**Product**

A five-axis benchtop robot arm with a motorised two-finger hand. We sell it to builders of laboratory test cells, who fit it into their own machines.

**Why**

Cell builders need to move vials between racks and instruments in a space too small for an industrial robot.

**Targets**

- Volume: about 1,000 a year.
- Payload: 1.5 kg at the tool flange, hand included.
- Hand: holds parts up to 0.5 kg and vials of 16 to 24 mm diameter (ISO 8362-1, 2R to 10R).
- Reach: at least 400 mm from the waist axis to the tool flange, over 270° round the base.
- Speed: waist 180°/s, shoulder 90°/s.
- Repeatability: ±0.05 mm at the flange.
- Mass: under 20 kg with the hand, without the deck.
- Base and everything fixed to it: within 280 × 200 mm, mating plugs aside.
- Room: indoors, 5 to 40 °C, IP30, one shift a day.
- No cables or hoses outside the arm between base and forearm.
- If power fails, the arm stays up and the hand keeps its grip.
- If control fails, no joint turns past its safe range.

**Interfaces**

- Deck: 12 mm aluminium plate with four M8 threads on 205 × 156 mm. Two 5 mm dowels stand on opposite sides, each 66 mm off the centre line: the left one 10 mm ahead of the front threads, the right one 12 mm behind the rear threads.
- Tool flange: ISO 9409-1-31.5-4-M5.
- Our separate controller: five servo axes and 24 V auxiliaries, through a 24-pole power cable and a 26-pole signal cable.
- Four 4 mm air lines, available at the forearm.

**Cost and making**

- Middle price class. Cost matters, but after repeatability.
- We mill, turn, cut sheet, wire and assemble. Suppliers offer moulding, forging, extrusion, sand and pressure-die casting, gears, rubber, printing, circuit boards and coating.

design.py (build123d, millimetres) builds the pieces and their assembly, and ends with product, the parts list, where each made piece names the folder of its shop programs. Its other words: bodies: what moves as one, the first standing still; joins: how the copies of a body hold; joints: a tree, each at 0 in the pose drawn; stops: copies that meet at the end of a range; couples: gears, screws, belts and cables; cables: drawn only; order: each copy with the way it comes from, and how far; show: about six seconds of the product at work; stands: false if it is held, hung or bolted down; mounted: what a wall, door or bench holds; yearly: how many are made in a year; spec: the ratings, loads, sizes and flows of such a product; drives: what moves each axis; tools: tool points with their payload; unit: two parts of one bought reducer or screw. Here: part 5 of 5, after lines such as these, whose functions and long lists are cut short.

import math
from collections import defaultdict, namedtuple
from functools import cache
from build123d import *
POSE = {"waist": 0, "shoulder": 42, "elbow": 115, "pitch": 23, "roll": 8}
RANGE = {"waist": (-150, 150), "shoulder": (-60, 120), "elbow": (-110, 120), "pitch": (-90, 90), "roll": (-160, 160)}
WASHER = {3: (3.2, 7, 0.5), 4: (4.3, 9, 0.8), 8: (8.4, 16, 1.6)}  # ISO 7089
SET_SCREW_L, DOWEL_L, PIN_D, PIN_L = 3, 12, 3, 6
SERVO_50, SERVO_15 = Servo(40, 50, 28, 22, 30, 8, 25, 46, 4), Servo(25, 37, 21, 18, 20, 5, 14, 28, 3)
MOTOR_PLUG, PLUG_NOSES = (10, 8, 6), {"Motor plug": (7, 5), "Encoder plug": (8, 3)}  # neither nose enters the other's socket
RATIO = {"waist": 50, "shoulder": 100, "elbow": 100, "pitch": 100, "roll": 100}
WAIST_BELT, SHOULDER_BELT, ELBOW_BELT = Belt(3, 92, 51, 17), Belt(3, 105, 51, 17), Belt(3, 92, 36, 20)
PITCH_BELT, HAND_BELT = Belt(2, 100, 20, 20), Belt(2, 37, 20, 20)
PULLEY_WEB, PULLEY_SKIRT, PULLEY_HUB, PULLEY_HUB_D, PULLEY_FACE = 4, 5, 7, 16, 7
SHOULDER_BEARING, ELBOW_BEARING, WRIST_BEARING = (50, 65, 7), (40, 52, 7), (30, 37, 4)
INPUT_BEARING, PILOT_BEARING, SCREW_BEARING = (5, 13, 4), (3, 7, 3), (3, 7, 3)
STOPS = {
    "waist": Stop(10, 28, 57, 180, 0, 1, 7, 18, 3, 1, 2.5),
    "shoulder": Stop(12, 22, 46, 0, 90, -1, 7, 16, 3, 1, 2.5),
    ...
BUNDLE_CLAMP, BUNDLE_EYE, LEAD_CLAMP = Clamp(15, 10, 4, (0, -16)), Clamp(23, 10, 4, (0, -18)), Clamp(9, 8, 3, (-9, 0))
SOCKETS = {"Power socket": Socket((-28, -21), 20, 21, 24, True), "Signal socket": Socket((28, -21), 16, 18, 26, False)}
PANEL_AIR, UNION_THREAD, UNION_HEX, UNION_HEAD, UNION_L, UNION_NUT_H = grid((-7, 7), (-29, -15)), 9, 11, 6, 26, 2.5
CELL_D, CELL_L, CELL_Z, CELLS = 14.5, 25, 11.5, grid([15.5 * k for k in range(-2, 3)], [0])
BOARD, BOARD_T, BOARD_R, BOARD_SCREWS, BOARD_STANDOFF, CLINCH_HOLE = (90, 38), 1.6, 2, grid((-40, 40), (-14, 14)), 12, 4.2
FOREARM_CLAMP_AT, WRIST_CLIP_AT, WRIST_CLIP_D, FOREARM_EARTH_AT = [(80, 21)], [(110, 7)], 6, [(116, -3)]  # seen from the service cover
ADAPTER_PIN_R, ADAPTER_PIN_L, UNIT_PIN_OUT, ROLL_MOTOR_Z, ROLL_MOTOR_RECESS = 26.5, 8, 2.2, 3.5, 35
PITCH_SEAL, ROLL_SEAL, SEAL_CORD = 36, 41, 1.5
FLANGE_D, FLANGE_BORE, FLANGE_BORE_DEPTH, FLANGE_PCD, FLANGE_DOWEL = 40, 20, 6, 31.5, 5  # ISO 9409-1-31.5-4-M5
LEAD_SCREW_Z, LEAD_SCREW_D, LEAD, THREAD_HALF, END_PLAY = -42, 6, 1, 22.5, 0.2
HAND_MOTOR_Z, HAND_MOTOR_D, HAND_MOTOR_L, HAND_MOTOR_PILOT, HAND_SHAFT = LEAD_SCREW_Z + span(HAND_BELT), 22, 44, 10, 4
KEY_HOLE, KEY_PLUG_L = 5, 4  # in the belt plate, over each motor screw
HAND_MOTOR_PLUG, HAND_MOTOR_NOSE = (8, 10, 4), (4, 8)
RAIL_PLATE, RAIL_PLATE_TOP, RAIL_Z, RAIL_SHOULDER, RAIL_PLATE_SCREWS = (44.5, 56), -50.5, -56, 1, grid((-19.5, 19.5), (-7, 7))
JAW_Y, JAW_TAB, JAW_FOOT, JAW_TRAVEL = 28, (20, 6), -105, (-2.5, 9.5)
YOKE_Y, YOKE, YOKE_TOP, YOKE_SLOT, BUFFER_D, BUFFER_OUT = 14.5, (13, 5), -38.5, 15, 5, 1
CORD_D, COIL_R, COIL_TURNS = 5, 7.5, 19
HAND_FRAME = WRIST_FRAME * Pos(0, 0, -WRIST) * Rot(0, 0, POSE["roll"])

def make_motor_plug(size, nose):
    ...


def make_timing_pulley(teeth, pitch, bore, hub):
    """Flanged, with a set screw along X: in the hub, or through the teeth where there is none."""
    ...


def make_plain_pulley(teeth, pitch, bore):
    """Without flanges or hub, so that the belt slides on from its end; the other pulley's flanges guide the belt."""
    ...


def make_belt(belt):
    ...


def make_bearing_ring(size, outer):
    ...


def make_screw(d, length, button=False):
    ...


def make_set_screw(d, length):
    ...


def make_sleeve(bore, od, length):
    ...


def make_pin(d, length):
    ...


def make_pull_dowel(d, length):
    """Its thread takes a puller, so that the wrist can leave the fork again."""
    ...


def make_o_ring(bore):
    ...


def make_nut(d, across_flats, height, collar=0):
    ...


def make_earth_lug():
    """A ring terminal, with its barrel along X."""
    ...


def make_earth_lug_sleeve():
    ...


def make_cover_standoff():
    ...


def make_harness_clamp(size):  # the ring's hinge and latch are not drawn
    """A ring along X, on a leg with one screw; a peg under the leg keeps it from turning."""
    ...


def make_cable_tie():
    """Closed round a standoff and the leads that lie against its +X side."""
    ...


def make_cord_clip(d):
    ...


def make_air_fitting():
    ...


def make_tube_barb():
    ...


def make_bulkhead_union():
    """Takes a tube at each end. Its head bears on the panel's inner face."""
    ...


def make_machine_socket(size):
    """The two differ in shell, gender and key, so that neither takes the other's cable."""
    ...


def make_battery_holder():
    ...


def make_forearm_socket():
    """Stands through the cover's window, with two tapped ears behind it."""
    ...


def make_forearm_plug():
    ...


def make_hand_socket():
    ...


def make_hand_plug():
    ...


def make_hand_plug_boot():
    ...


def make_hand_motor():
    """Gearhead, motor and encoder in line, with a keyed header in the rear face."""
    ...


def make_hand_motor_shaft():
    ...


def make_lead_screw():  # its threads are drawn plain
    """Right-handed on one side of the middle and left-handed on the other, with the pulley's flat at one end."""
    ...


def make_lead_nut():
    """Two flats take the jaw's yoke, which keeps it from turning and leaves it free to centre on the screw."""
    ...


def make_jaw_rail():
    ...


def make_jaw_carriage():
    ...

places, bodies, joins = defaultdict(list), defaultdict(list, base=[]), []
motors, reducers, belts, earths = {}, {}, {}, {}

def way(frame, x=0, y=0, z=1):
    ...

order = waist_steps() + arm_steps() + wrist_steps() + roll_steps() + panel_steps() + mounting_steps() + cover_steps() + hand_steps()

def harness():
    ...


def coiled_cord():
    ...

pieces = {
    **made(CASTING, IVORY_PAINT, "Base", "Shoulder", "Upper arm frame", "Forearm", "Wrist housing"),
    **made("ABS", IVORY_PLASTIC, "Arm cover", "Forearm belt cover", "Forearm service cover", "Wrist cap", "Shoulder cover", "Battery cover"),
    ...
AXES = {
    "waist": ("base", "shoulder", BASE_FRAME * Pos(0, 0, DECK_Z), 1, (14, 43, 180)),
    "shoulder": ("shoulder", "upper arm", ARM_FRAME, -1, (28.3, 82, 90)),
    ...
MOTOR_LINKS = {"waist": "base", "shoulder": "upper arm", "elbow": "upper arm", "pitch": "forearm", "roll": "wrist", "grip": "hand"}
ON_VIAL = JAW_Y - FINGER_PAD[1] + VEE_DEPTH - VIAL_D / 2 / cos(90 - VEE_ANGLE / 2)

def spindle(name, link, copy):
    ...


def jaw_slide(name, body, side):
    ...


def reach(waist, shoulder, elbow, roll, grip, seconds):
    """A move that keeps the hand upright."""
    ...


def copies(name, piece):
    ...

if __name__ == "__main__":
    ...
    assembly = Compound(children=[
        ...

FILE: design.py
        *copies("Motor pulley 17T", make_timing_pulley(SHOULDER_BELT.driver, 3, SERVO_50.shaft, PULLEY_HUB)),  # Motor pulley 17T
        *copies("Motor pulley 20T", make_timing_pulley(ELBOW_BELT.driver, 3, SERVO_50.shaft, PULLEY_HUB)),  # Motor pulley 20T
        *copies("Small pulley", make_timing_pulley(PITCH_BELT.driver, 2, SERVO_15.shaft, 0)),  # Small pulley
        *copies("Screw pulley", make_timing_pulley(HAND_BELT.driven, 2, HAND_SHAFT, 0)),  # Screw pulley
        *copies("Input pulley", make_plain_pulley(PITCH_BELT.driven, 2, SERVO_15.shaft)),  # Input pulley
        *copies("Hand motor pulley", make_plain_pulley(HAND_BELT.driver, 2, HAND_SHAFT)),  # Hand motor pulley
        *copies("Waist belt", make_belt(WAIST_BELT)),  # Waist belt
        *copies("Shoulder belt", make_belt(SHOULDER_BELT)),  # Shoulder belt
        *copies("Elbow belt", make_belt(ELBOW_BELT)),  # Elbow belt
        *copies("Pitch belt", make_belt(PITCH_BELT)),  # Pitch belt
        *copies("Hand belt", make_belt(HAND_BELT)),  # Hand belt
        *copies("Shoulder bearing outer ring", make_bearing_ring(SHOULDER_BEARING, True)),  # Shoulder bearing outer ring
        *copies("Shoulder bearing inner ring", make_bearing_ring(SHOULDER_BEARING, False)),  # Shoulder bearing inner ring
        *copies("Elbow bearing outer ring", make_bearing_ring(ELBOW_BEARING, True)),  # Elbow bearing outer ring
        *copies("Elbow bearing inner ring", make_bearing_ring(ELBOW_BEARING, False)),  # Elbow bearing inner ring
        *copies("Wrist bearing outer ring", make_bearing_ring(WRIST_BEARING, True)),  # Wrist bearing outer ring
        *copies("Wrist bearing inner ring", make_bearing_ring(WRIST_BEARING, False)),  # Wrist bearing inner ring
        *copies("Input bearing outer ring", make_bearing_ring(INPUT_BEARING, True)),  # Input bearing outer ring
        *copies("Input bearing inner ring", make_bearing_ring(INPUT_BEARING, False)),  # Input bearing inner ring
        *copies("Pilot bearing outer ring", make_bearing_ring(PILOT_BEARING, True)),  # Pilot bearing outer ring
        *copies("Pilot bearing inner ring", make_bearing_ring(PILOT_BEARING, False)),  # Pilot bearing inner ring
        *copies("Screw bearing outer ring", make_bearing_ring(SCREW_BEARING, True)),  # Screw bearing outer ring
        *copies("Screw bearing inner ring", make_bearing_ring(SCREW_BEARING, False)),  # Screw bearing inner ring
        *copies("Motor plug", make_motor_plug(MOTOR_PLUG, PLUG_NOSES["Motor plug"])),  # Motor plug
        *copies("Encoder plug", make_motor_plug(MOTOR_PLUG, PLUG_NOSES["Encoder plug"])),  # Encoder plug
        *copies("Hand motor plug", make_motor_plug(HAND_MOTOR_PLUG, HAND_MOTOR_NOSE)),  # Hand motor plug
        *copies("Cover standoff", make_cover_standoff()),  # Cover standoff
        *copies("Harness clamp", make_harness_clamp(BUNDLE_CLAMP)),  # Harness clamp
        *copies("Harness eye", make_harness_clamp(BUNDLE_EYE)),  # Harness eye
        *copies("Lead clamp", make_harness_clamp(LEAD_CLAMP)),  # Lead clamp
        *copies("Cable tie", make_cable_tie()),  # Cable tie
        *copies("Cord clip", make_cord_clip(CORD_D)),  # Cord clip
        *copies("Wrist lead clip", make_cord_clip(WRIST_CLIP_D)),  # Wrist lead clip
        *copies("Air fitting", make_air_fitting()),  # Air fitting
        *copies("Tube barb", make_tube_barb()),  # Tube barb
        *copies("Bulkhead union", make_bulkhead_union()),  # Bulkhead union
        *copies("Bulkhead nut", make_nut(UNION_THREAD, UNION_HEX, UNION_NUT_H)),  # Bulkhead nut
        *copies("Earth lug", make_earth_lug()),  # Earth lug
        *copies("Earth lug sleeve", make_earth_lug_sleeve()),  # Earth lug sleeve
        *copies("Power socket", make_machine_socket(SOCKETS["Power socket"])),  # Power socket
        *copies("Signal socket", make_machine_socket(SOCKETS["Signal socket"])),  # Signal socket
        *copies("Battery holder", make_battery_holder()),  # Battery holder
        *copies("Forearm socket", make_forearm_socket()),  # Forearm socket
        *copies("Forearm plug", make_forearm_plug()),  # Forearm plug
        *copies("Hand socket", make_hand_socket()),  # Hand socket
        *copies("Hand plug", make_hand_plug()),  # Hand plug
        *copies("Hand plug boot", make_hand_plug_boot()),  # Hand plug boot
        *copies("Hand motor", make_hand_motor()),  # Hand motor
        *copies("Hand motor shaft", make_hand_motor_shaft()),  # Hand motor shaft
        *copies("Lead screw", make_lead_screw()),  # Lead screw
        *copies("Set screw", make_set_screw(3, SET_SCREW_L)),  # Set screw
        *copies("Key hole plug", make_set_screw(KEY_HOLE, KEY_PLUG_L)),  # Key hole plug
        *copies("Lead nut", make_lead_nut()),  # Lead nut
        *copies("Jaw rail", make_jaw_rail()),  # Jaw rail
        *copies("Jaw carriage", make_jaw_carriage()),  # Jaw carriage
        *copies("Jaw buffer", make_pin(BUFFER_D, RAIL_PLATE_TOP - RAIL_Z)),  # Jaw buffer
        *copies("Backup cell", make_pin(CELL_D, CELL_L)),  # Backup cell
        *copies("Pitch O-ring", make_o_ring(PITCH_SEAL)),  # Pitch O-ring
        *copies("Roll O-ring", make_o_ring(ROLL_SEAL)),  # Roll O-ring
        *copies("Lock nut M4", make_nut(4, 7, 3.2, 1.8)),  # Lock nut M4
        *copies("Board standoff", make_sleeve(3, CLINCH_HOLE, BOARD_STANDOFF)),  # Board standoff
        *copies("Dowel", make_pin(FLANGE_DOWEL, DOWEL_L)),  # Dowel
        *copies("Pin", make_pin(PIN_D, PIN_L)),  # Pin
        *copies("Adapter pin", make_pin(PIN_D, ADAPTER_PIN_L)),  # Adapter pin
        *copies("Stop pin", make_pin(STOPS["waist"].d, STOPS["waist"].length)),  # Stop pin
        *copies("Shoulder stop pin", make_pin(STOPS["shoulder"].d, STOPS["shoulder"].length)),  # Shoulder stop pin
        *copies("Elbow stop pin", make_pin(STOPS["elbow"].d, STOPS["elbow"].length)),  # Elbow stop pin
        *copies("Pitch stop pin", make_pull_dowel(STOPS["pitch"].d, STOPS["pitch"].length)),  # Pitch stop pin
        *copies("Roll stop pin", make_pin(STOPS["roll"].d, STOPS["roll"].length)),  # Roll stop pin
        *copies("Front foot bolt", make_screw(8, 25)),  # Front foot bolt
        *copies("Rear foot bolt", make_screw(8, 30)),  # Rear foot bolt
        *copies("Washer M3", make_sleeve(*WASHER[3])),  # Washer M3
        *copies("Washer M4", make_sleeve(*WASHER[4])),  # Washer M4
        *copies("Washer M8", make_sleeve(*WASHER[8])),  # Washer M8

        *copies("Button screw M3x6", make_screw(3, 6, button=True)),  # Button screw M3x6
        *copies("Button screw M3x8", make_screw(3, 8, button=True)),  # Button screw M3x8
        *copies("Button screw M3x20", make_screw(3, 20, button=True)),  # Button screw M3x20
        *copies("Button screw M4x8", make_screw(4, 8, button=True)),  # Button screw M4x8
        *copies("Button screw M4x12", make_screw(4, 12, button=True)),  # Button screw M4x12
        *copies("Cap screw M3x6", make_screw(3, 6)),  # Cap screw M3x6
        *copies("Cap screw M3x8", make_screw(3, 8)),  # Cap screw M3x8
        *copies("Cap screw M3x10", make_screw(3, 10)),  # Cap screw M3x10
        *copies("Cap screw M3x12", make_screw(3, 12)),  # Cap screw M3x12
        *copies("Cap screw M3x14", make_screw(3, 14)),  # Cap screw M3x14
        *copies("Cap screw M3x18", make_screw(3, 18)),  # Cap screw M3x18
        *copies("Cap screw M4x8", make_screw(4, 8)),  # Cap screw M4x8
        *copies("Cap screw M4x10", make_screw(4, 10)),  # Cap screw M4x10
        *copies("Cap screw M4x12", make_screw(4, 12)),  # Cap screw M4x12
        *copies("Cap screw M4x50", make_screw(4, 50)),  # Cap screw M4x50
        *copies("Cap screw M5x12", make_screw(5, 12)),  # Cap screw M5x12
        *copies("Cap screw M5x14", make_screw(5, 14)),  # Cap screw M5x14
        *copies("Cap screw M5x16", make_screw(5, 16)),  # Cap screw M5x16
    ])

product = {
    "name": "Five-axis benchtop robot arm with motorised hand",
    "yearly": 1000,
    "pieces": pieces,
    "bodies": bodies,
    "joins": joins,
    "joints": [
        *({"name": name, "type": "hinge", "on": a, "moves": b, "at": frame.position, "axis": way(frame, z=sense), "range": [limit - POSE[name] for limit in RANGE[name]]}
          for name, (a, b, frame, sense, _) in AXES.items()),
        jaw_slide("grip", "right jaw", 1),
        jaw_slide("second jaw", "left jaw", -1),
        *(spindle(f"{name} input", MOTOR_LINKS[name], driven) for name, (_, driven, _) in belts.items()),
        *(spindle(f"{name} rotor", link, motors[name][1]) for name, link in MOTOR_LINKS.items()),
    ],
    "stops": [{"joint": "grip", "at": end, "between": ["Jaw-1", buffer]} for end, buffer in zip(JAW_TRAVEL, ("Jaw buffer-2", "Jaw buffer-1"))],
    "couples": [
        *({"follows": f"{name} input", "drive": name, "ratio": sense * RATIO[name], "between": reducers[name][:2], "unit": True}
          for name, sense in (("waist", -1), ("shoulder", 1), ("elbow", -1), ("pitch", 1))),
        {"follows": "roll rotor", "drive": "roll", "ratio": RATIO["roll"], "between": reducers["roll"], "unit": True},
        {"follows": "grip input", "drive": "grip", "ratio": 360 / LEAD, "between": ["Lead screw-1", "Lead nut-1"], "unit": True},
        {"follows": "second jaw", "drive": "grip input", "ratio": LEAD / 360, "between": ["Lead nut-2", "Lead screw-1"], "unit": True},
        *({"follows": f"{name} rotor", "drive": f"{name} input", "between": [driver, driven], "belt": loop} for name, (driver, driven, loop) in belts.items()),
    ],
    "drives": [
        *({"joint": name, "by": motors[name][:2], "rated": rated, "peak": peak, "speed": speed, "brake": name != "roll"} for name, (*_, (rated, peak, speed)) in AXES.items()),
        {"joint": "grip", "by": motors["grip"], "rated": 50, "peak": 100, "speed": 10},  # at each nut; the ball guides pass nine tenths of it to the vees
    ],
    "tools": [{"on": "Tool flange-1", "at": HAND_FRAME.position, "payload_kg": 1.5}],
    # Supply: all rails come from the separate controller, through the power socket CN1 and the signal socket CN2.
    #   Motor phases: five servo amplifiers, 120 V; 0.9 A rated and 2.7 A peak at J1 to J3, 0.4 A and 1.2 A at J5 and J6.
    #   Brakes: the controller's brake output, 24 V, 1 A in all. CN1's 24 poles are fifteen phases, four brake pairs and earth.
    #   Each motor has one orange lead from CN1, with 0.25 mm2 cores in 600 V ETFE for its phases and its brake pair.
    #   Encoders: 5 V, 0.4 A and five serial pairs; grey lead from CN2 to the encoder board, then one screened green lead of 5 x 0.08 mm2 a motor.
    #   Backup: five 3.6 V cells, 0.2 mA; red lead to the encoder board, which feeds the green leads through a fuse and a diode.
    #   Hand: the controller's hand card, 24 V, 0.3 A rated and 0.6 A peak, and 5 V and two channels for the motor's encoder; six cores by
    #     the grey lead from CN2 to the forearm socket, the coiled cord and the red lead. The card homes on the open buffers and counts from there.
    #     It closes at rated current, opens at up to peak, and switches off once the count stands still: the screw holds the grip.
    #   Earth: a yellow 0.75 mm2 lead from CN1 to a screw on each of base, shoulder, upper arm, forearm and wrist, and on to the case
    #     of the roll motor, whose anodised adapter insulates it; 0.06 ohm to the last. The other servos are earthed through their
    #     zinc-plated plates, whose screws go into bare threads of motor and link.
    #   Air: four blue tubes from the panel's bulkhead unions to the barbs under the forearm's manifold.
    #   The leads' plugs on the encoder board, and the ends of the tubes that lie in a union or over a barb, are not drawn
    #   The stop buttons on controller and pendant open the amplifiers' contactor and the brake output. The arm has no fan.
    "cables": harness() + [coiled_cord()],
    "order": order,
    "show": [
        reach(-45, 8, -28, 30, JAW_TRAVEL[0], 0.8),
        reach(-45, 28, -34, 30, JAW_TRAVEL[0], 0.5),
        reach(-45, 28, -34, 30, ON_VIAL, 1),
        reach(-45, -18, -36, 30, ON_VIAL, 0.8),
        reach(105, -18, -36, -35, ON_VIAL, 1.3),
        reach(105, 22, -16, -35, ON_VIAL, 0.8),
        reach(105, 22, -16, -35, 0, 0.7),
        reach(0, 0, 0, 0, 0, 1),
    ],
    "stands": False,
    "mounted": ["Bench plate-1"],
    "spec": {"grams": 19850, "ip": 30, "mates": [["Tool flange-1", "PCD 31.5"]]},  # 17 kg for the arm, an estimated 0.8 kg for the hand, and 2.05 kg of bench plate
}
